Machine builders who order parts online need a compact guided air cylinder that pushes, lifts, clamps or stops small parts with a tool that must not turn. It travels by parcel, is bolted in by someone who has never seen one, and comes back if the tool wobbles, a seal leaks or the stroke ends with a bang. So it must work as delivered, with no end-of-stroke setting and no later greasing. It replaces standard cylinders in existing machines, which fixes its mounting. Customers fit their own valve, flow controls and position switches.

The maker is a precision machining shop. It can pay for simple dies and small moulds, but it assembles by hand at a bench.

| Need | Target or limit |
|---|---|
| Volume | 10,000 a year |
| Standard | ISO 21287, 20 mm bore, 30 mm stroke, body 67 mm long |
| Machine side | M5 threads on a 22 mm square: four at the rear, at least two opposite ones at the front; 9 mm rear centring recess; M5 air ports |
| Tool side | two M4 threads and two 4 mm dowel holes on a 12 mm square |
| Switches | T-slot type: mouth 5.4 mm, inside 6.8 mm |
| Envelope, retracted | 40 x 40 x 90 mm |
| Mass | 260 g at most |
| Thrust at 6 bar | 188 N, before friction |
| Payload, upright | 9.6 kg at 200 mm/s |
| Top speed | 500 mm/s, up to 1.5 kg |
| Load on the extended tool face | 20 N sideways; 0.5 N m about the bore |
| Free play there, unloaded | ±0.15 mm sideways, ±0.1° about the bore |
| Air | 1.9 to 10 bar; proof 15 bar |
| Surroundings | indoors, -10 to 60 °C |

# The design

The bore and stroke are given, so the thrust is too: π/4 × 20² × 0.6 MPa = 188 N. Half of that lifts 94 N, or 9.6 kg, and the other half is left for friction and acceleration. The hard parts are the guide, the ends of the stroke and the length.

At the ends, 1.5 kg at 500 mm/s carries ½ × 1.5 × 0.5² = 0.19 J, and 9.6 kg at 200 mm/s also carries 0.19 J. I design each end for 0.2 J, with the air still pushing.

**Keeping the tool from turning**

A hexagonal piston rod would need no extra parts. But with 0.015 mm of play at each flat, and corners 2.9 mm from the middle of a flat, the tool turns 0.3°, which is over the limit, and such a rod is hard to seal. Guide rods outside the body would work, but two 8 mm bushes beside a 35.5 mm body make 51.5 mm. So I put two 6 mm guide rods inside the body, on opposite corners of the 22 mm mounting square. They stand 31.1 mm apart. The price is that only two corners are left for front mounting threads.

Ball bushings for 6 mm rods are usually 12 mm across and 19 mm long, so they would run on past the cover into the barrel. From a corner 15.6 mm off the axis, one would reach in to 9.6 mm and break into the 10 mm bore radius. Plain acetal bushes of 8 mm fit.

The rods run at 5.97 in bores of 6.00. About the bore that gives 0.015 / 15.6 = ±0.055°. Sideways, extended, the rod's full diameter has about 15 mm of bush, and the tool face is 43.7 mm ahead of the cover. The play there is 0.015 + 43.9 × 0.03 / 15 = ±0.10 mm.

A torque of 0.5 N m puts 500 / 31.1 = 16 N on each rod. Over the 35.7 mm between plate and bush that bends a rod to 16 × 35.7 / 20.9 = 27 MPa. It also lets the plate turn up to about 0.08° more, on top of the free play. If the guides alone carry the 20 N side load as well, the worse front land sees about 49 N from it and 68 N from the torque, together 117 N or 5 MPa.

The guide rods and the 10 mm piston rod are 303 stainless, turned from bar and ground. An 8 mm yoke plate joins them. Shallow seats, 1.2 mm deep, hold all three by their flats, so one person can tighten the screws from the front.

**One set of corners, two sets of screws**

The cover screws want the same corners as the customer's M5 screws. One hollow screw does both jobs: M8 x 1 outside into the barrel, M5 inside for the machine. Four hold the rear cover and two the front. At 15 bar the front pair shares 471 N, and a hard landing brings about 2 kN, or 1 kN each, against the roughly 3 kN of clamp that 5 N m gives each screw. At 60,000 a year, cold heading with the socket formed in the head suits them.

The collars of the guide bushes stand 4 mm into bored pockets in the barrel, which locates the front cover without extra dowels. The customer's screws plug the rear ends of the guide channels, so each channel breathes through a 2 mm slot, 5 mm deep, into a sensor slot.

The barrel is extruded 6063, with the three T-slots and a hollow under the top face that evens the wall. Its thinnest wall under pressure, beside a bush pocket, is 1.06 mm. Even if the whole barrel were that thin, 15 bar would give 1.5 × 10 / 1.06 = 14 MPa. The covers are sawn from a solid profile with the same three slots, 0.4 mm wider. The spigot, recess and seal grooves of each are turned in one chucking, so that they share an axis. The plate has its own extrusion, which already contains its three plain holes.

**Stopping 0.2 J without a setting screw**

Needle-valve cushions stop well, but only after someone sets them. Rubber alone would take the full blow on every stroke. I use both air and rubber. A 12 mm boss on each side of the piston enters a lip seal 3 mm before the stop. The trapped air leaves through three tapering grooves in the boss, which shrink from about 0.4 to 0.055 mm². The lip seal floats in its groove: trapped air seats it, and incoming air lifts it and flows past to the whole piston.

I estimate that 0.05 to 0.13 J is left for the bumpers, which are cut from 95 Shore A polyurethane sheet. I size each for the whole 0.2 J plus the thrust at 10 bar. The front one lands with 120 mm² and the rear one with 72 mm². The estimated peak is about 2 kN, at under 25% squeeze.

**Thirty millimetres of stroke in a 43 mm barrel**

With two 12 mm covers, the standard leaves 43 mm of barrel. The two spigots take 4.4, the stroke 30, the front bumper 1.5 and the piston with its flange 6.3. That leaves 0.8 mm. Two one-way piston seals don't fit, so a single two-way seal works in a 2 mm groove. The guide ring sits on a skirt, with the switch magnet inside it. The rear boss is also the piston's nut, and its flange shuts in ring and magnet. Piston and bosses are turned from 6061. Stock piston and cushion seals are too long, so we mould our own in TPU.

I buy the rod seal, rod bush, magnet, O-rings and plate screws. There is no cable. Each M5 port feeds its chamber through a 2 mm drilling, slanted 20° to open past the rod bush or the rear bumper.

**Building and opening it**

Bushes and seals go into the covers first. The piston set is stacked on the rod's stem and clamped at 4 N m. The rear cover goes on the barrel, then the greased piston goes in through a tapered sleeve, then the front cover. The yoke comes last. It is tightened fully retracted, so that the bushes centre the rods: guide screws to 1.4 N m, then the centre screw to 5.5. For service, the plate, two front screws and the front cover come off and the piston set slides out, while the rear stays bolted to the machine.

**Check against the brief**

- Volume: processes chosen for 10,000 a year; bench labour not costed.
- Standard, mounting, tool pattern and switch slots: met, on a 67 mm body with four M5 threads at the rear and two of the standard's four at the front, on the 22 mm square; recess 9 mm, ports M5, tool pattern 12 mm, slots 5.4 and 6.8 mm.
- Envelope: met, 35.5 x 35.5 x 80.7 mm of 40 x 40 x 90.
- Mass: met, 229 g of 260.
- Thrust: met, 188 N.
- Payload: the thrust is enough; stopping it is to be tested.
- Speed: to be tested with the customer's kind of flow control.
- Side load and torque: together they bend a guide rod to 48 MPa, against a yield of at least 190; wear of the bushes at 5 MPa is to be tested.
- Free play: ±0.10 mm and ±0.055° when new, at the drawn sizes. ±0.15 mm allows 0.044 mm of clearance for the drawn 0.03, so the tolerances of rod and bush must be set within 0.014 before this is met.
- Air: to be tested. At 1.9 bar the return force is 236 × 0.19 = 45 N, against an estimated 12 N to start the piston seal. The walls suit 15 bar, at 14 MPa against a yield of about 170; leakage is to be tested.
- Temperature: to be tested, above all seal friction in the cold.
- No end-of-stroke setting: met on the cylinder itself; the customer's flow controls must still hold the speed down.
- No later greasing: to be tested over life.

The weak spots are my own trades, and stay open. The plate's web under the centre screw is only 2.3 mm thick and takes the payload's impact in both directions, at an estimated 50 MPa. Behind the centring recess the rear floor is 1.9 mm thick, and a hard landing bends it to about 0.75 × 28 × (4.5 / 1.9)² = 118 MPa. The fatigue of both must be worked out before release. The front cushion boss bears on the piston with only 20 mm², so the clamp and a hard landing together come near the alloy's yield, and its 10.4 mm neck must be widened. The plate's short screwed joints lose 1 to 1.7 kN of clamp as they bed in, by estimate. Of the 1.75 kN that 1.4 N m gives a guide screw, that leaves 0.75 at best, so its size or torque must be settled from the clamp it needs. The cylinder must never run unthrottled. Vented, it holds nothing, and the gap behind the plate closes to 5.7 mm, so the machine must hold a lifted load and guard the gap.

design.py (build123d, millimetres) builds the pieces and their assembly, and ends with product, the parts list, where each made piece names the folder of its shop programs. Its other words: bodies: what moves as one, the first standing still; joins: how the copies of a body hold; joints: a tree, each at 0 in the pose drawn; flexible: thin and springy; stops: copies that meet at the end of a range; order: each copy with the way it comes from, and how far; show: about six seconds of the product at work; stands: false if it is held, hung or bolted down; mounted: what a wall, door or bench holds; carries: the load of its use; yearly: how many are made in a year; spec: the ratings, loads, sizes and flows of such a product; drives: what moves each axis; tools: tool points with their payload.

FILE: design.py
"""Compact guided air cylinder to ISO 21287: 20 mm bore, 30 mm stroke, self-adjusting air cushions."""

import math

from build123d import *


# Main sizes
BORE, STROKE = 20, 30
WIDTH = 35.5
COVER_L = 12
BARREL_L = 43
GAP = 5.7  # front cover to plate, retracted
PLATE_T = 8
MOUNT_PITCH = 22  # ISO 21287 mounting square
MOUNT_M = 5  # ISO 21287 mounting thread
PITCH = {4: 0.7, 5: 0.8, 6: 1, 8: 1}  # of each thread; the M8 is fine
CORE = {m: round(m - p, 1) for m, p in PITCH.items()}
DRILL_POINT, CARBIDE_POINT, FLAT_POINT = 118, 140, 180
TAP_LEAD, CHIP_ROOM = 2.5, 1.5  # pitches beyond the full thread of a blind hole, and beyond the tap
EDGE = 0.15  # edge break
LEAD = 0.3  # lead-in chamfer
RUN_FIT = 0.03  # comes off the three rods
SLIP_FIT = 0.03  # comes off the rod's stem and the collars of the guide bushes
BORE_FIT = 0.05  # comes off the spigots and the guide ring
SEAL_LEAD, SEAL_LEAD_ANGLE = 0.6, 30  # lead-in of the bore and the rods

# Extruded profile
RELIEF_R = 12  # the side faces curve in toward the corners
RELIEF_FROM = 11.2
CORNER_R = 1
BARREL_STEP = 0.2  # the barrel lies this much inside the covers
SLOT_ANGLES = (0, 180, 270)  # T-slots for 8 mm proximity switches
SLOT_FLOOR, SLOT_LIP = 11.9, 15.35  # from the axis
SLOT_W, SLOT_MOUTH = 6.8, 5.4
SLOT_FLOOR_R, SLOT_EDGE_R, SLOT_LIP_R = 0.7, 0.4, 0.2

# Barrel
BARREL_THREAD_L = 12
BUSH_POCKET_D, BUSH_POCKET_DEPTH = 9, 4.2  # H7, for the collars of the guide bushes
CHANNEL_W, CHANNEL_H, CHANNEL_AT, CHANNEL_R = 10.5, 3.8, 13.7, 1  # hollow that evens out the wall under the top face
BREATHER_W, BREATHER_DEPTH, BREATHER_AT = 2, 5, 13.5  # open the guide channels to the sensor slots, since mounting screws plug their rear ends

# Both covers
SPIGOT_L = 2.2
COVER_RING_ID, RING_CORD = 18, 1  # the O-rings are drawn as sold, neither stretched nor squeezed
RING_GROOVE_W, RING_GROOVE_DEPTH = 1.3, 0.75  # squeezes the cord by a quarter
RING_GROOVE_AT = 0.4  # from the joint face
RECESS_D = 12.5  # its rim is the cushion seal's seat, and backs it to 0.25 from the boss
CUSHION_MOUTH_D = 13.6
CUSHION_GROOVE_D, CUSHION_GROOVE_W = 15.6, 2  # the seal floats in it, 0.2 a side and 0.3 along
RETAINING_LIP = 0.8  # in front of the rod seal and the cushion seals
COLLAR_SEAT_DEPTH = 5
COLLAR_HOLE_D = 8.4  # ISO 273 fine
PORT_M = 5  # ISO 16030 port
PORT_OFFSET, PORT_AT = 2.6, 6
PORT_THREAD_L = 4.5  # full thread, for a stud of 4
AIRWAY_D, AIRWAY_L = 2, 13.5
AIRWAY_SLANT, AIRWAY_SHIFT = 20, 0.8  # the airways pass the rod bush and the rear bumper

# Front cover
FRONT_SEAT_D = 11.5  # for the heads of the collar screws
MOUTH_D = 12
ROD_GROOVE_D, ROD_GROOVE_W = 14, 3.2  # housing of a 10 x 14 x 3.6 rod seal with wiper
WEB_D, WEB_T = 11, 0.5  # shoulder of the rod bush
ROD_BUSH_D, ROD_BUSH_L = 12, 4.5  # H7 seat of an ISO 3547 sleeve
ROD_BUSH_BORE = 10.03  # as pressed in

# Guide bush: a running land at each end, and between them a pressed band over a grease pocket, so that pressing closes neither land
GUIDE_BUSH_D = 8
BUSH_LAND = 4
BUSH_BAND_FIT, BUSH_BAND_L = 0.06, 4
GREASE_POCKET_D, BUSH_RAMP = 6.3, 0.6
BUSH_COLLAR_L = 4  # carries the rear land into the barrel, and dowels the cover to it

# Rear cover
REAR_SEAT_D = 11  # for the heads of the collar screws; one passes the port's thread
CENTRING_D, CENTRING_DEPTH = 9, 2.1  # ISO 21287 centring recess
REAR_FLOOR_T = 4

# Collar screw
COLLAR_M, COLLAR_L = 8, 15
COLLAR_HEAD_D = 10.5
COLLAR_HEAD_H = 4.7
COLLAR_NECK_D, COLLAR_NECK_L = 7.35, 1.5
COLLAR_TIP = 0.6
STAR_AF, STAR_DEPTH = 7, 2.3  # twelve-point socket
STAR_MOUTH_D = 8.4
STAR_CONE_DEPTH = 0.6

# Yoke plate
ACCESS_D = 8
HOLE_EDGE = 0.1
TOOL_PITCH = 12
TOOL_M, DOWEL_D = 4, 4  # the dowel holes are H8
CENTRE_SEAT_D, CENTRE_CHAMFER = 11, 0.4
GUIDE_SEAT_D = 8
HEAD_SUNK = 0.5
CLEARANCE = {4: 4.3, 6: 6.6}
PILOT_DEPTH, PILOT_PLAY = 1.2, 0.1  # seats of the three rods, which hold them by their flats while the screws are driven; shallow, since the web under the centre screw carries the payload
ROD_PILOT_R, GUIDE_PILOT_R = 3, 1.5  # corners of these seats

# Low head socket screws in the plate; their sockets have flat floors, without the pilot recess of DIN 6912
CENTRE_M, CENTRE_HEAD_D, CENTRE_KEY, CENTRE_SOCKET = 6, 10, 5, 2.5
CENTRE_L, CENTRE_HEAD_H = 12, 4
GUIDE_M, GUIDE_HEAD_D, GUIDE_KEY, GUIDE_SOCKET = 4, 7, 2.5, 2.3
GUIDE_L, GUIDE_HEAD_H = 10, 2.8
SOCKET_CORNER_R, SOCKET_EDGE = 0.25, 0.08

# Rods
ROD_D = 10
ROD_AF, ROD_FLAT_L = 9, 4.7  # spanner flats
ROD_THREAD_L = 12  # ISO 21287 inside thread
RUN_OUT_D, RUN_OUT_L = 6.4, 3  # counterbore that clears the centre screw's thread run-out (DIN 76-1)
STEM_D, STEM_M = 7, 6
STEM_SHORT = 1  # the stem's seat ends inside the piston, so that the nut clamps
STEM_RELIEF_D, STEM_RELIEF_W = 4.6, 1.5
STEM_TIP = 0.7
GUIDE_D, GUIDE_ROD_L = 6, 52.7  # extended, 15.8 of it stay in the bush
GUIDE_AF, GUIDE_FLAT_L = 5, 1.4
GUIDE_THREAD_L = 8

# Piston
PISTON_D = 19.5
FRONT_LAND, REAR_LAND = 1, 0.6
SEAL_GROOVE_D, SEAL_GROOVE_W = 15.5, 2
SKIRT_D, SKIRT_L = 18, 2  # carries the guide ring and houses the magnet
MAGNET_D, MAGNET_ID, MAGNET_T = 16, 12, 2
MAGNET_PLAY, END_PLAY = 0.2, 0.1
GUIDE_RING_W, GUIDE_RING_GAP = 2, 1.5  # split, so that it hugs the skirt

# Cushion bosses
BOSS_D, BOSS_L = 12, 4.3  # from the spigot's end at the stop; 3 mm of it pass the seal's lip
BOSS_LEAD, BOSS_TIP_D = 0.8, 11
THROTTLE_D, THROTTLE_DEPTH, THROTTLE_L = 2, 0.25, 4
THROTTLE_RUNS = (1.5, 2.5, 6)  # the length in which each slopes up to the surface; the last is cut short
NUT_AF, NUT_THREAD_L = 10, 6.5  # a blind thread, so that the nose meets the bumper with a whole face
FLANGE_T = 0.6

# Bumpers of 95 Shore A polyurethane sheet. The air cushions leave them 0.05 to 0.13 J; each takes the whole 0.2 J and the thrust at 10 bar with a squeeze under 25%
FRONT_BUMPER_D, FRONT_BUMPER_T = 19, 1.5  # lands with 120 mm2 on the spigot and gives 0.35
BOSS_NECK_D, NECK_PLAY = 10.4, 0.2  # holds the front bumper
NOTCHES, NOTCH_W, NOTCH_AT = 3, 1.5, 6.5  # let the air past the seated bumper to the whole piston
REAR_BUMPER_D, REAR_BUMPER_T, VENT_D = 13.3, 2, 1.5  # the nose lands with 72 mm2; it gives 0.4, and the flange stands 0.8 off the spigot
BULGE_ROOM = 0.4  # on the rear bumper's diameter; beyond it the groove's wall backs the bumper

# Seal sections as moulded, (radius, height); their lips stand into what they seal on
ROD_SEAL = [(4.8, -0.8), (5.4, -0.8), (5.9, 0), (7.2, 0), (7.2, 0.6), (7, 1.4), (7.2, 2.6), (6.65, 2.8), (6.2, 1.5), (5.8, 1.5), (5.3, 2.8), (4.7, 2.6), (5.1, 1.2), (5.1, 0.1)]
CUSHION_SEAL = [(6.1, 0), (7.6, 0), (7.6, 1.3), (6.65, 1.3), (6.4, 2.35), (6.05, 2.35), (5.85, 2.1), (6.1, 0.9)]
STAND_OFFS, STAND_OFF_W, STAND_OFF_H, STAND_OFF_AT = 6, 1.5, 0.4, (6.85, 7.5)  # pads on the cushion seal
PISTON_SEAL = [(7.6, 0), (7.6, 0.9), (8.5, 0.9), (8.8, 0.35), (9.2, 0.35), (9.65, 0.9), (10.15, 0.7), (9.6, 0)]  # upper half; 90 Shore A, with a deep valley so that the lips bend

# Worked out from the sizes above
HALF = WIDTH / 2
BODY_L = 2 * COVER_L + BARREL_L
COVER_TOP = COVER_L + SPIGOT_L
SPIGOT_D = GUIDE_RING_D = BORE - BORE_FIT
RING_GROOVE_D = BORE - 2 * RING_GROOVE_DEPTH
CUSHION_GROOVE_AT = COVER_TOP - RETAINING_LIP - CUSHION_GROOVE_W
ROD_BUSH_AT = RETAINING_LIP + ROD_GROOVE_W + WEB_T
ROD_BUSH_END = ROD_BUSH_AT + ROD_BUSH_L
FRONT_FLOOR_T = ROD_BUSH_END + LEAD
BUMPER_GROOVE_D = REAR_BUMPER_D + BULGE_ROOM
SEAL_LEAD_R = SEAL_LEAD * math.tan(math.radians(SEAL_LEAD_ANGLE))
PISTON_DISC_L = FRONT_LAND + SEAL_GROOVE_W + REAR_LAND
PISTON_L = PISTON_DISC_L + SKIRT_L
MAGNET_POCKET_D = MAGNET_D + MAGNET_PLAY
HUB_D, HUB_L = MAGNET_ID - MAGNET_PLAY, SKIRT_L + END_PLAY
STEM_RECESS_D = STEM_D + 2 * RING_GROOVE_DEPTH
PISTON_Y = COVER_TOP + STROKE + FRONT_BUMPER_T
NUT_Y = PISTON_Y + PISTON_DISC_L
NUT_L = COVER_TOP - BOSS_L - REAR_BUMPER_T - REAR_FLOOR_T
FRONT_BOSS_L = FRONT_BUMPER_T + BOSS_L
REAR_BOSS_L = BODY_L - REAR_FLOOR_T - REAR_BUMPER_T - NUT_Y
ROD_END_Y = -GAP - PILOT_DEPTH
ROD_SHOULDER = PISTON_Y - FRONT_BOSS_L - ROD_END_Y
STEM_RELIEF_AT = NUT_Y - STEM_SHORT - ROD_END_Y
STEM_THREAD_AT = STEM_RELIEF_AT + STEM_RELIEF_W
ROD_L = NUT_Y + NUT_THREAD_L + STEM_TIP - ROD_END_Y
CENTRE_SEAT_DEPTH = CENTRE_HEAD_H + HEAD_SUNK
GUIDE_SEAT_DEPTH = GUIDE_HEAD_H + HEAD_SUNK
ROD_PILOT = (ROD_AF + PILOT_PLAY, ROD_D + PILOT_PLAY, ROD_PILOT_R)
GUIDE_PILOT = (GUIDE_AF + PILOT_PLAY, GUIDE_D + PILOT_PLAY, GUIDE_PILOT_R)
GUIDE_BUSH_L = COVER_L + BUSH_COLLAR_L
BUSH_COLLAR_D = BUSH_POCKET_D - SLIP_FIT
THROTTLES = [(90 + k * 360 / len(THROTTLE_RUNS), run) for k, run in enumerate(THROTTLE_RUNS)]


def diagonal(pitch, lean):
    """Two opposite corners of a square: lean 1 is upper right and lower left."""
    return [(lean * pitch / 2, pitch / 2), (-lean * pitch / 2, -pitch / 2)]


GUIDE_CORNERS, SCREW_CORNERS = diagonal(MOUNT_PITCH, 1), diagonal(MOUNT_PITCH, -1)  # seen from the front
CORNERS = GUIDE_CORNERS + SCREW_CORNERS
TOOL_THREADS, TOOL_DOWELS = diagonal(TOOL_PITCH, 1), diagonal(TOOL_PITCH, -1)
COVER_GUIDES, COVER_SCREWS = SCREW_CORNERS, GUIDE_CORNERS  # the front cover is turned round
BREATHER_FROM, BREATHER_TO = MOUNT_PITCH / 2 - BREATHER_W, SLOT_W / 2 - BREATHER_W
BREATHERS = [((BREATHER_AT, BREATHER_FROM), (BREATHER_AT, BREATHER_TO)), ((-BREATHER_FROM, -BREATHER_AT), (-BREATHER_TO, -BREATHER_AT))]  # into the right and the bottom slot
PORT = Plane((-PORT_OFFSET, HALF, PORT_AT), x_dir=(1, 0, 0), z_dir=(0, 1, 0))
AIRWAY = Plane(PORT.origin - Vector(0, 0, AIRWAY_SHIFT), x_dir=(1, 0, 0), z_dir=PORT.z_dir.rotate(Axis.X, -AIRWAY_SLANT))


def profile(step=0):
    """The extruded outline with its three sensor slots, drawn in by step."""
    half, relief = HALF - step, RELIEF_R - step
    top_end = HALF - RELIEF_R + math.sqrt(relief**2 - (half - RELIEF_FROM) ** 2)
    with BuildSketch(mode=Mode.PRIVATE) as outline:
        with BuildLine():
            Polyline((top_end, half), (0, half), (0, 0), (half, 0), (half, RELIEF_FROM))
            TangentArc((half, RELIEF_FROM), (top_end, half), tangent=(0, 1))
        make_face()
        fillet(outline.vertices().group_by(Axis.Y)[-1].sort_by(Axis.X)[-1], CORNER_R)
        mirror(about=Plane.XZ)
        mirror(about=Plane.YZ)
        for angle in SLOT_ANGLES:
            with PolarLocations(SLOT_FLOOR, 1, angle):
                Rectangle(SLOT_LIP - SLOT_FLOOR, SLOT_W, align=(Align.MIN, Align.CENTER), mode=Mode.SUBTRACT)
                Rectangle(HALF, SLOT_MOUTH, align=(Align.MIN, Align.CENTER), mode=Mode.SUBTRACT)
        for out, width, radius in ((SLOT_FLOOR, SLOT_W, SLOT_FLOOR_R), (SLOT_LIP, SLOT_W, SLOT_EDGE_R), (SLOT_LIP, SLOT_MOUTH, SLOT_LIP_R), (half, SLOT_MOUTH, SLOT_EDGE_R)):
            fillet([v for v in outline.vertices() if math.dist(sorted((abs(v.X), abs(v.Y))), (width / 2, out)) < 0.001], radius)
    return outline.sketch


def section(points):
    """A half section (radius, height) to revolve about Z."""
    with BuildSketch(Plane.XZ, mode=Mode.PRIVATE) as sketch:
        with BuildLine():
            Polyline(*points, close=True)
        make_face()
    return sketch.sketch


def band(inner_d, outer_d, start, width):
    """The section of a ring or groove."""
    return section([(inner_d / 2, start), (outer_d / 2, start), (outer_d / 2, start + width), (inner_d / 2, start + width)])


def point_length(d, angle=DRILL_POINT):
    return d / 2 * math.tan(math.radians(90 - angle / 2))


def drilling(d, depth):
    """The section of a drilled hole that goes down from the origin and ends in the drill's point."""
    return section([(0, 0), (d / 2, 0), (d / 2, -depth), (0, -depth - point_length(d))])


def tap_depth(m, thread_l):
    return thread_l + TAP_LEAD * PITCH[m]


def core_depth(m, thread_l):
    return tap_depth(m, thread_l) + CHIP_ROOM * PITCH[m]


def blind_thread(m, thread_l, angle=DRILL_POINT):
    """The section of a countersunk blind hole that goes up from the origin, with thread_l of full thread."""
    tapped, drilled = tap_depth(m, thread_l), core_depth(m, thread_l)
    point = drilled + point_length(CORE[m], angle)
    return section([(0, 0), (m / 2 + EDGE, 0), (m / 2, EDGE), (m / 2, tapped), (CORE[m] / 2, tapped), (CORE[m] / 2, drilled), (0, point)])


def flats(across):
    """What two flats take off a rod."""
    with BuildSketch(mode=Mode.PRIVATE) as sketch:
        with PolarLocations(across / 2, 2):
            Rectangle(across, across, align=(Align.MIN, Align.CENTER))
    return sketch.sketch


def rims(part, z, *diameters):
    """The round edges of these diameters at height z."""
    level = part.edges().filter_by(GeomType.CIRCLE).filter_by_position(Axis.Z, z - 0.001, z + 0.001)
    return [edge for edge in level if any(abs(2 * edge.radius - d) < 0.001 for d in diameters)]


def barrel_profile(bore, channel):
    """The barrel's section, with its bore and its four screw channels at these sizes."""
    with BuildSketch(mode=Mode.PRIVATE) as sketch:
        add(profile(BARREL_STEP))
        Circle(bore / 2, mode=Mode.SUBTRACT)
        with Locations(*CORNERS):
            Circle(channel / 2, mode=Mode.SUBTRACT)
        with Locations((0, CHANNEL_AT)):
            RectangleRounded(CHANNEL_W, CHANNEL_H, CHANNEL_R, mode=Mode.SUBTRACT)
    return sketch.sketch


def make_barrel():
    """z runs from the rear end to the front end."""
    lead_r = BORE / 2 + SEAL_LEAD_R
    with BuildPart() as barrel:
        extrude(barrel_profile(BORE, CORE[COLLAR_M]), BARREL_L)
        revolve(section([(0, 0), (lead_r, 0), (BORE / 2, SEAL_LEAD), (BORE / 2, BARREL_L - SEAL_LEAD), (lead_r, BARREL_L), (0, BARREL_L)]), Axis.Z, mode=Mode.SUBTRACT)
        with Locations(Plane.XY.offset(BARREL_L)):
            with Locations(*SCREW_CORNERS):
                Hole(COLLAR_M / 2, BARREL_THREAD_L)
            with Locations(*GUIDE_CORNERS):
                Hole(BUSH_POCKET_D / 2, BUSH_POCKET_DEPTH)
        with Locations(*CORNERS):
            Hole(COLLAR_M / 2, BARREL_THREAD_L)
        chamfer(rims(barrel, 0, COLLAR_M) + rims(barrel, BARREL_L, COLLAR_M), LEAD)
        chamfer(rims(barrel, BARREL_L, BUSH_POCKET_D), EDGE)
        with BuildSketch(Plane.XY.offset(BARREL_L)):
            for start, end in BREATHERS:
                SlotCenterPoint((Vector(start) + Vector(end)) / 2, end, BREATHER_W)
        extrude(amount=-BREATHER_DEPTH, mode=Mode.SUBTRACT)
    return barrel.part


def cover_blank(screws, seat_d, floor_t):
    """What the two covers share; z runs from the outer face to the spigot's end."""
    with BuildPart(mode=Mode.PRIVATE) as cover:
        extrude(profile(), COVER_L)
        chamfer(cover.faces().sort_by(Axis.Z)[0].edges(), EDGE)
        with BuildSketch(Plane.XY.offset(COVER_L)):
            Circle(SPIGOT_D / 2)
        extrude(amount=SPIGOT_L)
        revolve(band(RING_GROOVE_D, BORE, COVER_L + RING_GROOVE_AT, RING_GROOVE_W), Axis.Z, mode=Mode.SUBTRACT)
        with Locations((0, 0, COVER_TOP)):
            Hole(RECESS_D / 2, COVER_TOP - floor_t)
            Hole(CUSHION_MOUTH_D / 2, RETAINING_LIP)
        revolve(band(0, CUSHION_GROOVE_D, CUSHION_GROOVE_AT, CUSHION_GROOVE_W), Axis.Z, mode=Mode.SUBTRACT)
        with Locations(*screws):
            Hole(COLLAR_HOLE_D / 2)
            Hole(seat_d / 2, COLLAR_SEAT_DEPTH)
        chamfer(rims(cover, 0, seat_d) + rims(cover, COVER_TOP, SPIGOT_D, CUSHION_MOUTH_D), EDGE)
        port = Plane(PORT.origin, x_dir=PORT.x_dir, z_dir=-PORT.z_dir)
        revolve(port * blind_thread(PORT_M, PORT_THREAD_L), Axis(port.origin, port.z_dir), mode=Mode.SUBTRACT)
        revolve(AIRWAY * drilling(AIRWAY_D, AIRWAY_L), Axis(AIRWAY.origin, AIRWAY.z_dir), mode=Mode.SUBTRACT)
    return cover.part


def make_front_cover():
    with BuildPart() as cover:
        add(cover_blank(COVER_SCREWS, FRONT_SEAT_D, FRONT_FLOOR_T))
        seat = [(ROD_BUSH_D / 2, ROD_BUSH_AT), (ROD_BUSH_D / 2, ROD_BUSH_END), (RECESS_D / 2, FRONT_FLOOR_T)]
        revolve(section([(0, ROD_BUSH_AT), *seat, (0, FRONT_FLOOR_T)]), Axis.Z, mode=Mode.SUBTRACT)
        Hole(WEB_D / 2)
        Hole(MOUTH_D / 2, RETAINING_LIP)
        revolve(band(0, ROD_GROOVE_D, RETAINING_LIP, ROD_GROOVE_W), Axis.Z, mode=Mode.SUBTRACT)
        with Locations(*COVER_GUIDES):
            Hole(GUIDE_BUSH_D / 2)
        chamfer(rims(cover, 0, MOUTH_D), EDGE)
        chamfer(rims(cover, 0, GUIDE_BUSH_D) + rims(cover, COVER_L, GUIDE_BUSH_D), LEAD)
    return cover.part


def make_rear_cover():
    with BuildPart() as cover:
        add(cover_blank(CORNERS, REAR_SEAT_D, REAR_FLOOR_T))
        revolve(band(0, BUMPER_GROOVE_D, REAR_FLOOR_T, REAR_BUMPER_T), Axis.Z, mode=Mode.SUBTRACT)
        Hole(CENTRING_D / 2, CENTRING_DEPTH)
        chamfer(rims(cover, 0, CENTRING_D), LEAD)
    return cover.part


def plate_profile():
    """The plate's extrusion, with the access holes and the centre hole."""
    with BuildSketch(mode=Mode.PRIVATE) as sketch:
        add(profile())
        Circle(CLEARANCE[CENTRE_M] / 2, mode=Mode.SUBTRACT)
        with Locations(*SCREW_CORNERS):
            Circle(ACCESS_D / 2, mode=Mode.SUBTRACT)
    return sketch.sketch


def make_yoke_plate():
    """z runs from the rear face to the tool face."""
    with BuildPart() as plate:
        extrude(plate_profile(), PLATE_T)
        chamfer([edge for end in plate.faces().filter_by(Axis.Z) for edge in end.outer_wire().edges()], EDGE)
        with Locations((0, 0, PLATE_T)):
            Hole(CENTRE_SEAT_D / 2, CENTRE_SEAT_DEPTH)
            with Locations(*GUIDE_CORNERS):
                Hole(CLEARANCE[GUIDE_M] / 2)
                Hole(GUIDE_SEAT_D / 2, GUIDE_SEAT_DEPTH)
            with Locations(*TOOL_THREADS):
                Hole(TOOL_M / 2)
            with Locations(*TOOL_DOWELS):
                Hole(DOWEL_D / 2)
        with BuildSketch():
            RectangleRounded(*ROD_PILOT)
            with Locations(*GUIDE_CORNERS):
                RectangleRounded(*GUIDE_PILOT)
        extrude(amount=PILOT_DEPTH, mode=Mode.SUBTRACT)
        chamfer(plate.edges(Select.LAST).group_by(Axis.Z)[0], LEAD)
        chamfer(rims(plate, PLATE_T, CENTRE_SEAT_D), CENTRE_CHAMFER)
        chamfer(rims(plate, PLATE_T, ACCESS_D, GUIDE_SEAT_D, DOWEL_D), HOLE_EDGE)
    return plate.part


def make_piston_rod():
    """z runs from the front end to the stem's tip."""
    rod_r, stem_r = (ROD_D - RUN_FIT) / 2, (STEM_D - SLIP_FIT) / 2
    shaft = [(rod_r - SEAL_LEAD_R, 0), (rod_r, SEAL_LEAD), (rod_r, ROD_SHOULDER)]
    stem = [(stem_r, ROD_SHOULDER), (stem_r, STEM_RELIEF_AT), (STEM_M / 2, STEM_RELIEF_AT), (STEM_M / 2, ROD_L)]
    with BuildPart() as rod:
        revolve(section([(0, 0), *shaft, *stem, (0, ROD_L)]), Axis.Z)
        chamfer(rims(rod, ROD_SHOULDER, 2 * rod_r), EDGE)
        chamfer(rims(rod, STEM_RELIEF_AT, 2 * stem_r), LEAD)
        chamfer(rims(rod, ROD_L, STEM_M), STEM_TIP)
        revolve(band(STEM_RELIEF_D, STEM_D, STEM_RELIEF_AT, STEM_RELIEF_W), Axis.Z, mode=Mode.SUBTRACT)
        revolve(blind_thread(CENTRE_M, ROD_THREAD_L), Axis.Z, mode=Mode.SUBTRACT)
        revolve(Rot(180, 0, 0) * drilling(RUN_OUT_D, RUN_OUT_L), Axis.Z, mode=Mode.SUBTRACT)
        chamfer(rims(rod, 0, RUN_OUT_D), HOLE_EDGE)
        extrude(flats(ROD_AF), ROD_FLAT_L, mode=Mode.SUBTRACT)
    return rod.part


def make_guide_rod():
    """z runs from the tapped end to the free end."""
    rod_r = (GUIDE_D - RUN_FIT) / 2
    with BuildPart() as rod:
        revolve(section([(0, 0), (rod_r, 0), (rod_r, GUIDE_ROD_L - SEAL_LEAD), (rod_r - SEAL_LEAD_R, GUIDE_ROD_L), (0, GUIDE_ROD_L)]), Axis.Z)
        chamfer(rims(rod, 0, 2 * rod_r), EDGE)
        revolve(blind_thread(GUIDE_M, GUIDE_THREAD_L, CARBIDE_POINT), Axis.Z, mode=Mode.SUBTRACT)
        extrude(flats(GUIDE_AF), GUIDE_FLAT_L, mode=Mode.SUBTRACT)
    return rod.part


def make_piston():
    """z runs from the front face to the end of the skirt."""
    with BuildPart() as piston:
        revolve(section([(0, 0), (PISTON_D / 2, 0), (PISTON_D / 2, PISTON_DISC_L), (SKIRT_D / 2, PISTON_DISC_L), (SKIRT_D / 2, PISTON_L), (0, PISTON_L)]), Axis.Z)
        revolve(band(SEAL_GROOVE_D, BORE, FRONT_LAND, SEAL_GROOVE_W), Axis.Z, mode=Mode.SUBTRACT)
        Hole(STEM_D / 2)
        Hole(STEM_RECESS_D / 2, RING_GROOVE_W)
        with Locations((0, 0, PISTON_L)):
            Hole(MAGNET_POCKET_D / 2, SKIRT_L)
        chamfer(rims(piston, 0, STEM_RECESS_D), LEAD)
        chamfer(rims(piston, 0, PISTON_D) + rims(piston, PISTON_L, SKIRT_D, MAGNET_POCKET_D), EDGE)
    return piston.part


def boss_outline(base, tip):
    """A cushion boss between these heights, with its lead-in cone."""
    return [(BOSS_D / 2, base), (BOSS_D / 2, tip - BOSS_LEAD), (BOSS_TIP_D / 2, tip)]


def throttle_ends(tip, run):
    """Radius and height of a throttle groove's centre line at the boss's tip and at the groove's end."""
    start, length = (BOSS_D + THROTTLE_D) / 2 - THROTTLE_DEPTH, min(run, THROTTLE_L)
    return (start, tip), (start + THROTTLE_DEPTH * length / run, tip - length)


def throttle_grooves(tip):
    with BuildPart(mode=Mode.PRIVATE) as grooves:
        for angle, run in THROTTLES:
            for radius, height in throttle_ends(tip, run):
                with BuildSketch(Plane.XY.offset(height)):
                    with PolarLocations(radius, 1, angle):
                        Circle(THROTTLE_D / 2)
            loft(ruled=True)
    return grooves.part


def make_front_cushion_boss():
    with BuildPart() as boss:
        revolve(section([(0, 0), *boss_outline(0, FRONT_BOSS_L), (0, FRONT_BOSS_L)]), Axis.Z)
        revolve(band(BOSS_NECK_D, BORE, 0, FRONT_BUMPER_T), Axis.Z, mode=Mode.SUBTRACT)
        Hole(STEM_D / 2)
        chamfer(rims(boss, FRONT_BOSS_L, STEM_D), LEAD)
        add(throttle_grooves(FRONT_BOSS_L), mode=Mode.SUBTRACT)
    return boss.part


def make_rear_cushion_boss():
    """It is also the piston's cap nut; its flange shuts in the magnet and the guide ring, and its closed nose meets the rear bumper."""
    base, tip = HUB_L + FLANGE_T, REAR_BOSS_L - NUT_L
    flange = [(HUB_D / 2, 0), (HUB_D / 2, HUB_L), (PISTON_D / 2, HUB_L), (PISTON_D / 2, base)]
    nose = [(BOSS_TIP_D / 2, REAR_BOSS_L - LEAD), (NUT_AF / 2 - EDGE, REAR_BOSS_L)]
    with BuildPart() as boss:
        revolve(section([(0, 0), *flange, *boss_outline(base, tip), *nose, (0, REAR_BOSS_L)]), Axis.Z)
        with BuildSketch(Plane.XY.offset(tip)):
            Circle(BOSS_D / 2)
            RegularPolygon(NUT_AF / 2, 6, major_radius=False, mode=Mode.SUBTRACT)
        extrude(amount=NUT_L, mode=Mode.SUBTRACT)
        revolve(blind_thread(STEM_M, NUT_THREAD_L, FLAT_POINT), Axis.Z, mode=Mode.SUBTRACT)
        chamfer(rims(boss, base, PISTON_D) + rims(boss, 0, HUB_D), LEAD)
        add(throttle_grooves(tip), mode=Mode.SUBTRACT)
    return boss.part


def make_front_bumper():
    with BuildPart() as bumper:
        with BuildSketch():
            Circle(FRONT_BUMPER_D / 2)
            Circle((BOSS_NECK_D + NECK_PLAY) / 2, mode=Mode.SUBTRACT)
            with PolarLocations(NOTCH_AT + BORE / 4, NOTCHES, 180):
                SlotOverall(BORE / 2, NOTCH_W, mode=Mode.SUBTRACT)
        extrude(amount=FRONT_BUMPER_T)
    return bumper.part


def make_rear_bumper():
    """The vent lets out the air that gets behind it."""
    with BuildPart() as bumper:
        revolve(band(VENT_D, REAR_BUMPER_D, 0, REAR_BUMPER_T), Axis.Z)
    return bumper.part


def star():
    """The twelve-point socket: two hexagons."""
    with BuildSketch(mode=Mode.PRIVATE) as sketch:
        for turn in (0, 30):
            RegularPolygon(STAR_AF / 2, 6, major_radius=False, rotation=turn)
    return sketch.sketch


def collar_hollow():
    """The socket's countersunk mouth and its conical floor, down to the mounting thread."""
    floor = COLLAR_HEAD_H - STAR_DEPTH
    return [(STAR_MOUTH_D / 2, COLLAR_HEAD_H), (STAR_AF / 2, COLLAR_HEAD_H - (STAR_MOUTH_D - STAR_AF) / 4), (STAR_AF / 2, floor), (MOUNT_M / 2, floor - STAR_CONE_DEPTH)]


def make_collar_screw():
    """Holds a cover to the barrel and carries the mounting thread; the origin is under the head."""
    shank = [(COLLAR_M / 2, -COLLAR_L), (COLLAR_M / 2, -COLLAR_NECK_L), (COLLAR_NECK_D / 2, -COLLAR_NECK_L), (COLLAR_NECK_D / 2, 0)]
    with BuildPart() as screw:
        revolve(section([(MOUNT_M / 2, -COLLAR_L), *shank, (COLLAR_HEAD_D / 2, 0), (COLLAR_HEAD_D / 2, COLLAR_HEAD_H), *collar_hollow()]), Axis.Z)
        chamfer(rims(screw, -COLLAR_L, COLLAR_M), COLLAR_TIP)
        fillet(rims(screw, COLLAR_HEAD_H, COLLAR_HEAD_D), LEAD)
        extrude(Plane.XY.offset(COLLAR_HEAD_H) * star(), -STAR_DEPTH, mode=Mode.SUBTRACT)
    return screw.part


def make_rod_bush():
    with BuildPart() as bush:
        revolve(band(ROD_BUSH_BORE, ROD_BUSH_D, 0, ROD_BUSH_L), Axis.Z)
        chamfer(rims(bush, 0, ROD_BUSH_D), LEAD)
    return bush.part


def make_rod_seal():
    with BuildPart() as seal:
        revolve(section(ROD_SEAL), Axis.Z)
    return seal.part


def make_cushion_seal():
    """A floating check valve: trapped air presses its back on the seat and its lip on the boss; incoming air lifts it, and passes round its rim and between its pads."""
    (inner, outer), (_, shoulder) = STAND_OFF_AT, CUSHION_SEAL[2]
    with BuildPart() as seal:
        revolve(section(CUSHION_SEAL), Axis.Z)
        with BuildSketch(Plane.XY.offset(shoulder)):
            with PolarLocations(inner, STAND_OFFS):
                Rectangle(outer - inner, STAND_OFF_W, align=(Align.MIN, Align.CENTER))
        extrude(amount=STAND_OFF_H)
    return seal.part


def make_piston_seal():
    with BuildPart() as seal:
        revolve(section(PISTON_SEAL), Axis.Z)
        mirror(about=Plane.XY)
    return seal.part


def make_guide_ring():
    with BuildPart() as ring:
        with BuildSketch():
            Circle(GUIDE_RING_D / 2)
            Circle(SKIRT_D / 2, mode=Mode.SUBTRACT)
            Rectangle(GUIDE_RING_GAP, BORE, align=(Align.CENTER, Align.MIN), mode=Mode.SUBTRACT)
        extrude(amount=GUIDE_RING_W)
    return ring.part


def make_magnet_ring():
    with BuildPart() as magnet:
        revolve(band(MAGNET_ID, MAGNET_D, 0, MAGNET_T), Axis.Z)
    return magnet.part


def guide_bush_outside():
    """From the front end over the pressed band to the collar's end."""
    seat, pressed, start = GUIDE_BUSH_D / 2, (GUIDE_BUSH_D + BUSH_BAND_FIT) / 2, (GUIDE_BUSH_L - BUSH_BAND_L) / 2
    ridge = [(seat, start - BUSH_RAMP), (pressed, start), (pressed, start + BUSH_BAND_L), (seat, start + BUSH_BAND_L + BUSH_RAMP)]
    return [(seat - LEAD, 0), (seat, LEAD), *ridge, (seat, COVER_L), (BUSH_COLLAR_D / 2, COVER_L), (BUSH_COLLAR_D / 2, GUIDE_BUSH_L - LEAD), (BUSH_COLLAR_D / 2 - LEAD, GUIDE_BUSH_L)]


def guide_bush_inside():
    """From the front end over the grease pocket to the collar's end."""
    land, pocket, end = GUIDE_D / 2, GREASE_POCKET_D / 2, GUIDE_BUSH_L - BUSH_LAND
    return [(land + EDGE, 0), (land, EDGE), (land, BUSH_LAND), (pocket, BUSH_LAND + BUSH_RAMP), (pocket, end - BUSH_RAMP), (land, end), (land, GUIDE_BUSH_L)]


def make_guide_bush():
    """z runs from the front end to the collar."""
    with BuildPart() as bush:
        revolve(section(guide_bush_outside() + guide_bush_inside()[::-1]), Axis.Z)
    return bush.part


def make_o_ring(inner_d):
    with BuildPart() as ring:
        Torus((inner_d + RING_CORD) / 2, RING_CORD / 2)
    return ring.part


def make_low_head_screw(m, length, head_d, head_h, key, socket):
    with BuildPart() as screw:
        revolve(section([(0, -length), (m / 2, -length), (m / 2, 0), (head_d / 2, 0), (head_d / 2, head_h), (0, head_h)]), Axis.Z)
        chamfer(rims(screw, -length, m), m / 10)
        fillet(rims(screw, head_h, head_d), LEAD)
        with BuildSketch(Plane.XY.offset(head_h)) as hexagon:
            RegularPolygon(key / 2, 6, major_radius=False)
            fillet(hexagon.vertices(), SOCKET_CORNER_R)
        extrude(amount=-socket, mode=Mode.SUBTRACT)
        chamfer(screw.faces().filter_by(Axis.Z).sort_by(Axis.Z)[-1].inner_wires()[0].edges(), SOCKET_EDGE)
    return screw.part


def forward(y, corner=(0, 0), turn=0):
    """A place on or beside the axis, with the piece's z toward the plate."""
    return Location((corner[0], y, HALF + corner[1]), (90, 0, turn))


def rearward(y, corner=(0, 0)):
    """The same, with the piece's z toward the rear cover."""
    return Location((corner[0], y, HALF + corner[1]), (90, 180, 0))


if __name__ == "__main__":
    collar_screw, guide_rod, guide_bush = make_collar_screw(), make_guide_rod(), make_guide_bush()
    cushion_seal, cover_ring = make_cushion_seal(), make_o_ring(COVER_RING_ID)
    centre_screw = make_low_head_screw(CENTRE_M, CENTRE_L, CENTRE_HEAD_D, CENTRE_HEAD_H, CENTRE_KEY, CENTRE_SOCKET)
    guide_screw = make_low_head_screw(GUIDE_M, GUIDE_L, GUIDE_HEAD_D, GUIDE_HEAD_H, GUIDE_KEY, GUIDE_SOCKET)
    ring_at = COVER_L + RING_GROOVE_AT + RING_GROOVE_W / 2
    face_y = -GAP - PLATE_T
    assembly = Compound(children=[
        forward(COVER_L + BARREL_L) * make_barrel(),  # Barrel-1
        rearward(0) * make_front_cover(),  # Front cover-1
        forward(BODY_L) * make_rear_cover(),  # Rear cover-1
        *[forward(COLLAR_SEAT_DEPTH, corner) * collar_screw for corner in SCREW_CORNERS],  # Collar screw
        *[rearward(BODY_L - COLLAR_SEAT_DEPTH, corner) * collar_screw for corner in CORNERS],  # Collar screw
        rearward(ROD_BUSH_AT) * make_rod_bush(),  # Rod bush-1
        *[rearward(0, corner) * guide_bush for corner in GUIDE_CORNERS],  # Guide bush
        rearward(RETAINING_LIP) * make_rod_seal(),  # Rod seal-1
        rearward(CUSHION_GROOVE_AT) * cushion_seal,  # Cushion seal-1
        forward(BODY_L - CUSHION_GROOVE_AT) * cushion_seal,  # Cushion seal-2
        rearward(ring_at) * cover_ring,  # Cover O-ring-1
        forward(BODY_L - ring_at) * cover_ring,  # Cover O-ring-2
        forward(BODY_L - REAR_FLOOR_T) * make_rear_bumper(),  # Rear bumper-1
        rearward(ROD_END_Y) * make_piston_rod(),  # Piston rod-1
        forward(PISTON_Y) * make_front_cushion_boss(),  # Front cushion boss-1
        forward(PISTON_Y) * make_front_bumper(),  # Front bumper-1
        rearward(PISTON_Y + RING_GROOVE_W / 2) * make_o_ring(STEM_D),  # Stem O-ring-1
        rearward(PISTON_Y) * make_piston(),  # Piston-1
        rearward(PISTON_Y + FRONT_LAND + SEAL_GROOVE_W / 2) * make_piston_seal(),  # Piston seal-1
        rearward(NUT_Y) * make_magnet_ring(),  # Magnet ring-1
        rearward(NUT_Y) * make_guide_ring(),  # Guide ring-1
        rearward(NUT_Y) * make_rear_cushion_boss(),  # Rear cushion boss-1
        *[rearward(ROD_END_Y, corner) * guide_rod for corner in GUIDE_CORNERS],  # Guide rod
        forward(-GAP) * make_yoke_plate(),  # Yoke plate-1
        forward(face_y + CENTRE_SEAT_DEPTH) * centre_screw,  # Centre screw-1
        *[forward(face_y + GUIDE_SEAT_DEPTH, corner, 30) * guide_screw for corner in GUIDE_CORNERS],  # Guide screw
    ])


def thread(male, m, start, end, at=(0, 0)):
    return {"male": male, "d": m, "pitch": PITCH[m], "from": [*at, start], "to": [*at, end]}


def made(folder, material, finish, *threads):
    return {"folder": folder, "material": material, "finish": finish, **({"threads": list(threads)} if threads else {})}


def put(way, travel, *copies):
    return {"put": list(copies), "from": way, "travel": travel}


def thrust(bar):
    return round(bar / 10 * math.pi * BORE**2 / 4)


FRONT, REAR = [0, -1, 0], [0, 1, 0]
PORT_THREAD = {"male": False, "d": PORT_M, "pitch": PITCH[PORT_M], "from": list(PORT.origin), "to": list(PORT.origin - PORT.z_dir * tap_depth(PORT_M, PORT_THREAD_L))}
WORKING_BAR, MOST_BAR, PROOF_BAR = 6, 10, 15
SIDE_LOAD = 20  # N across the plate, extended; with it the guide takes 0.5 N m about the bore, both estimated
PROFILE_ALLOY, BAR_ALLOY, STAINLESS = "aluminium 6063-T6", "aluminium 6061-T6", "stainless steel 303"  # the 303 is cold-drawn bar
BUMPER_RUBBER = "rubber"  # polyurethane rubber sheet, 95 Shore A, modulus about 45 MPa

product = {
    "name": "Compact guided air cylinder 20 x 30, ISO 21287",
    "yearly": 10000,
    "pieces": {
        "Barrel": made("barrel", PROFILE_ALLOY, "anodised aluminium",
                       *[thread(False, COLLAR_M, 0, BARREL_THREAD_L, at) for at in CORNERS],
                       *[thread(False, COLLAR_M, BARREL_L, BARREL_L - BARREL_THREAD_L, at) for at in SCREW_CORNERS]),
        "Front cover": made("front_cover", PROFILE_ALLOY, "anodised aluminium", PORT_THREAD),
        "Rear cover": made("rear_cover", PROFILE_ALLOY, "anodised aluminium", PORT_THREAD),
        "Yoke plate": made("yoke_plate", PROFILE_ALLOY, "anodised aluminium", *[thread(False, TOOL_M, PLATE_T, 0, at) for at in TOOL_THREADS]),
        "Collar screw": made("collar_screw", "bolt steel 23MnB4", "zinc steel", thread(True, COLLAR_M, -COLLAR_NECK_L, -COLLAR_L),
                             thread(False, MOUNT_M, collar_hollow()[-1][1], -COLLAR_L)),
        "Piston rod": made("piston_rod", STAINLESS, "stainless steel", thread(True, STEM_M, STEM_THREAD_AT, ROD_L), thread(False, CENTRE_M, RUN_OUT_L, tap_depth(CENTRE_M, ROD_THREAD_L))),
        "Guide rod": made("guide_rod", STAINLESS, "stainless steel", thread(False, GUIDE_M, 0, tap_depth(GUIDE_M, GUIDE_THREAD_L))),
        "Piston": made("piston", BAR_ALLOY, "aluminium"),
        "Front cushion boss": made("front_cushion_boss", BAR_ALLOY, "aluminium"),
        "Rear cushion boss": made("rear_cushion_boss", BAR_ALLOY, "aluminium", thread(False, STEM_M, 0, tap_depth(STEM_M, NUT_THREAD_L))),
        "Guide ring": {**made("guide_ring", "acetal (POM)", "white plastic"), "flexible": True},
        # The piston seal and the cushion seals are the maker's own slim sections: stock ones don't fit in the standard's 37 mm beside the stroke
        "Piston seal": made("piston_seal", "TPU", "black rubber"),
        "Cushion seal": made("cushion_seal", "TPU", "black rubber"),
        "Front bumper": made("front_bumper", BUMPER_RUBBER, "black rubber"),
        "Rear bumper": made("rear_bumper", BUMPER_RUBBER, "black rubber"),
        "Guide bush": made("guide_bush", "acetal (POM)", "black plastic"),
        "Rod bush": {"bought": "plain sleeve bush 10 x 12 x 4.5, ISO 3547 diameters, plastic", "material": "filled PA6 with solid lubricant", "finish": "dark grey plastic", "grams": 0.23},
        "Rod seal": {"bought": "pneumatic rod seal with wiper 10 x 14 x 3.6, polyurethane, 16 bar", "material": "TPU", "finish": "black rubber", "grams": 0.25},
        # A magnet maker moulds this ring to size: it is no stock part
        "Magnet ring": {"bought": "ring magnet 16 x 12 x 2, magnetised along, bonded neodymium", "material": "neodymium", "finish": "dark grey paint", "grams": 1.1},
        "Cover O-ring": {"bought": "ORING 18x1", "material": "rubber NBR"},
        "Stem O-ring": {"bought": "ORING 7x1", "material": "rubber NBR"},
        "Centre screw": {"bought": "low head socket cap screw DIN 6912 M6 x 12, 8.8, hexagon socket 5", "material": "steel", "finish": "zinc steel", "grams": 4.3,
                         "threads": [thread(True, CENTRE_M, 0, -CENTRE_L)]},
        "Guide screw": {"bought": "low head socket cap screw DIN 7984 M4 x 10, 8.8, hexagon socket 2.5", "material": "steel", "finish": "zinc steel", "grams": 1.5,
                        "threads": [thread(True, GUIDE_M, 0, -GUIDE_L)]},
    },
    "bodies": {
        "body": ["Barrel-1", "Front cover-1", "Rear cover-1"],
        "slide": ["Piston rod-1", "Front cushion boss-1", "Front bumper-1", "Stem O-ring-1", "Piston-1", "Piston seal-1", "Magnet ring-1", "Guide ring-1", "Rear cushion boss-1",
                  "Guide rod-1", "Guide rod-2", "Yoke plate-1", "Centre screw-1", "Guide screw-1", "Guide screw-2"],
    },
    # Every screwed joint also has thread locker, which no join names
    "joins": [["Rod bush-1", "Front cover-1", "press"], ["Guide bush-1", "Front cover-1", "press"], ["Guide bush-2", "Front cover-1", "press"]],
    "joints": [{"name": "stroke", "type": "slide", "on": "body", "moves": "slide", "at": [0, ROD_BUSH_AT, HALF], "axis": FRONT, "range": [0, STROKE]}],
    "stops": [{"joint": "stroke", "at": 0, "between": ["Rear cushion boss-1", "Rear bumper-1"]},
              {"joint": "stroke", "at": STROKE, "between": ["Front bumper-1", "Front cover-1"]}],
    # Supply: air at 1.9 to 10 bar from the machine's 5/2 valve; the rear port extends, the front port retracts, and the machine's dump valve takes the force off.
    # It must not run unthrottled: the user screws an M5 one-way flow control into each port, which throttles the exhaust (meter-out), and starts it through a soft-start valve.
    # They are set so that the load reaches the cushions with 0.2 J at most: 500 mm/s up to 1.5 kg, 200 mm/s at the payload. They are sold apart
    # Vented, it holds nothing, and the gap behind the plate closes to 5.7: the machine holds a lifted load and guards the gap.
    # There is no electric part and no cable: the magnet trips switches that the user lays in the slots.
    # The forces are those of extending; retracting gives 141 and 236 N
    "drives": [{"joint": "stroke", "by": ["Barrel-1", "Piston-1"], "rated": thrust(WORKING_BAR), "peak": thrust(MOST_BAR), "speed": 500, "brake": False}],
    # The payload acts along the bore: it is what half of the thrust lifts with the cylinder upright. Lying, the plate carries the side load, and a heavier load runs on a guide of its own.
    # Extended, the guide bushes hold the tool face within 0.1 to each side and 0.06 degrees about the bore.
    "tools": [{"on": "Yoke plate-1", "at": [0, -GAP - PLATE_T, HALF], "payload_kg": 9.6}],
    # Torques: collar screws 5 N m, rear cushion boss 4 N m, centre screw 5.5 N m, guide screws 1.4 N m; the plate's screws are tightened last, retracted, from the front alone, with the plate held by its sides.
    # Seals and bumpers are stretched or folded into their grooves, and the greased piston and rod enter through tapered sleeves
    "order": [
        {"group": "rear end", "steps": [{"put": ["Rear cover-1"]}, put(FRONT, 15, "Rear bumper-1"), put(FRONT, 10, "Cushion seal-2"), put(FRONT, 10, "Cover O-ring-2")]},
        {"group": "front end", "steps": [{"put": ["Front cover-1"]}, put(REAR, 15, "Rod bush-1"), put(REAR, 20, "Guide bush-1", "Guide bush-2"),
                                         put(FRONT, 10, "Rod seal-1"), put(REAR, 10, "Cushion seal-1"), put(REAR, 10, "Cover O-ring-1")]},
        {"group": "piston set", "steps": [{"put": ["Piston rod-1"]}, put(REAR, 25, "Front cushion boss-1"), put(REAR, 25, "Front bumper-1"), put(REAR, 25, "Stem O-ring-1"),
                                          put(REAR, 25, "Piston-1"), put(REAR, 25, "Piston seal-1"), put(REAR, 20, "Magnet ring-1"), put(REAR, 20, "Guide ring-1"), put(REAR, 15, "Rear cushion boss-1")]},
        {"group": "yoke", "steps": [{"put": ["Yoke plate-1"]}, put(REAR, 10, "Guide rod-1", "Guide rod-2"), put(FRONT, 20, "Guide screw-1", "Guide screw-2")]},
        {"put": ["Barrel-1"]},
        put(REAR, 15, "@rear end"),
        put(REAR, 25, "Collar screw-3", "Collar screw-4", "Collar screw-5", "Collar screw-6"),
        put(FRONT, 55, "@piston set"),
        put(FRONT, 30, "@front end"),
        put(FRONT, 25, "Collar screw-1", "Collar screw-2"),
        put(FRONT, 55, "@yoke"),
        put(FRONT, 20, "Centre screw-1"),
    ],
    "show": [
        {"move": {"stroke": STROKE}, "seconds": 1.5},
        {"move": {"stroke": STROKE}, "seconds": 0.5},
        {"move": {"stroke": 0}, "seconds": 1.5},
        {"move": {"stroke": STROKE}, "seconds": 1},
        {"move": {"stroke": STROKE}, "seconds": 0.5},
        {"move": {"stroke": 0}, "seconds": 1},
    ],
    "carries": [{"on": ["Yoke plate-1"], "newtons": thrust(MOST_BAR), "way": REAR}],
    "stands": False,
    "mounted": ["Rear cover-1", "Collar screw-3", "Collar screw-4", "Collar screw-5", "Collar screw-6"],  # four M5 screws in the collar screws draw the cover to the machine
    "spec": {
        "grams": 229,
        "size": [WIDTH, BODY_L + GAP + PLATE_T, WIDTH],
        "mates": [["Front cover-1", "M5"], ["Rear cover-1", "M5"], ["Collar screw-3", "M5"], ["Rear cover-1", "holes 22"], ["Yoke plate-1", "M4"]],
        "work": [{"drive": "stroke", "by": "fluid", "out": "stroke", "travel": STROKE, "newtons": thrust(WORKING_BAR) * 0.7, "rated": thrust(WORKING_BAR)}],
        "loads": [{"in": "Barrel-1", "bar": PROOF_BAR}, {"joint": "stroke", "newtons": thrust(MOST_BAR)},
                  {"on": "Yoke plate-1", "newtons": SIDE_LOAD, "way": [0, 0, -1], "at": [0, -GAP - PLATE_T, HALF]}],
        # Each flow ends in the chamber that its port fills, and leaves by the same port
        "flows": [
            {"of": "air", "bar": MOST_BAR, "in": [-PORT_OFFSET, BODY_L - PORT_AT, WIDTH - 1], "out": [0, BODY_L - REAR_FLOOR_T - REAR_BUMPER_T - NUT_L / 2, HALF + (RECESS_D + NUT_AF) / 4], "bore": AIRWAY_D},
            {"of": "air", "bar": MOST_BAR, "in": [PORT_OFFSET, PORT_AT, WIDTH - 1], "out": [0, BODY_L / 2, HALF + (BORE + ROD_D) / 4], "bore": AIRWAY_D},
        ],
    },
}
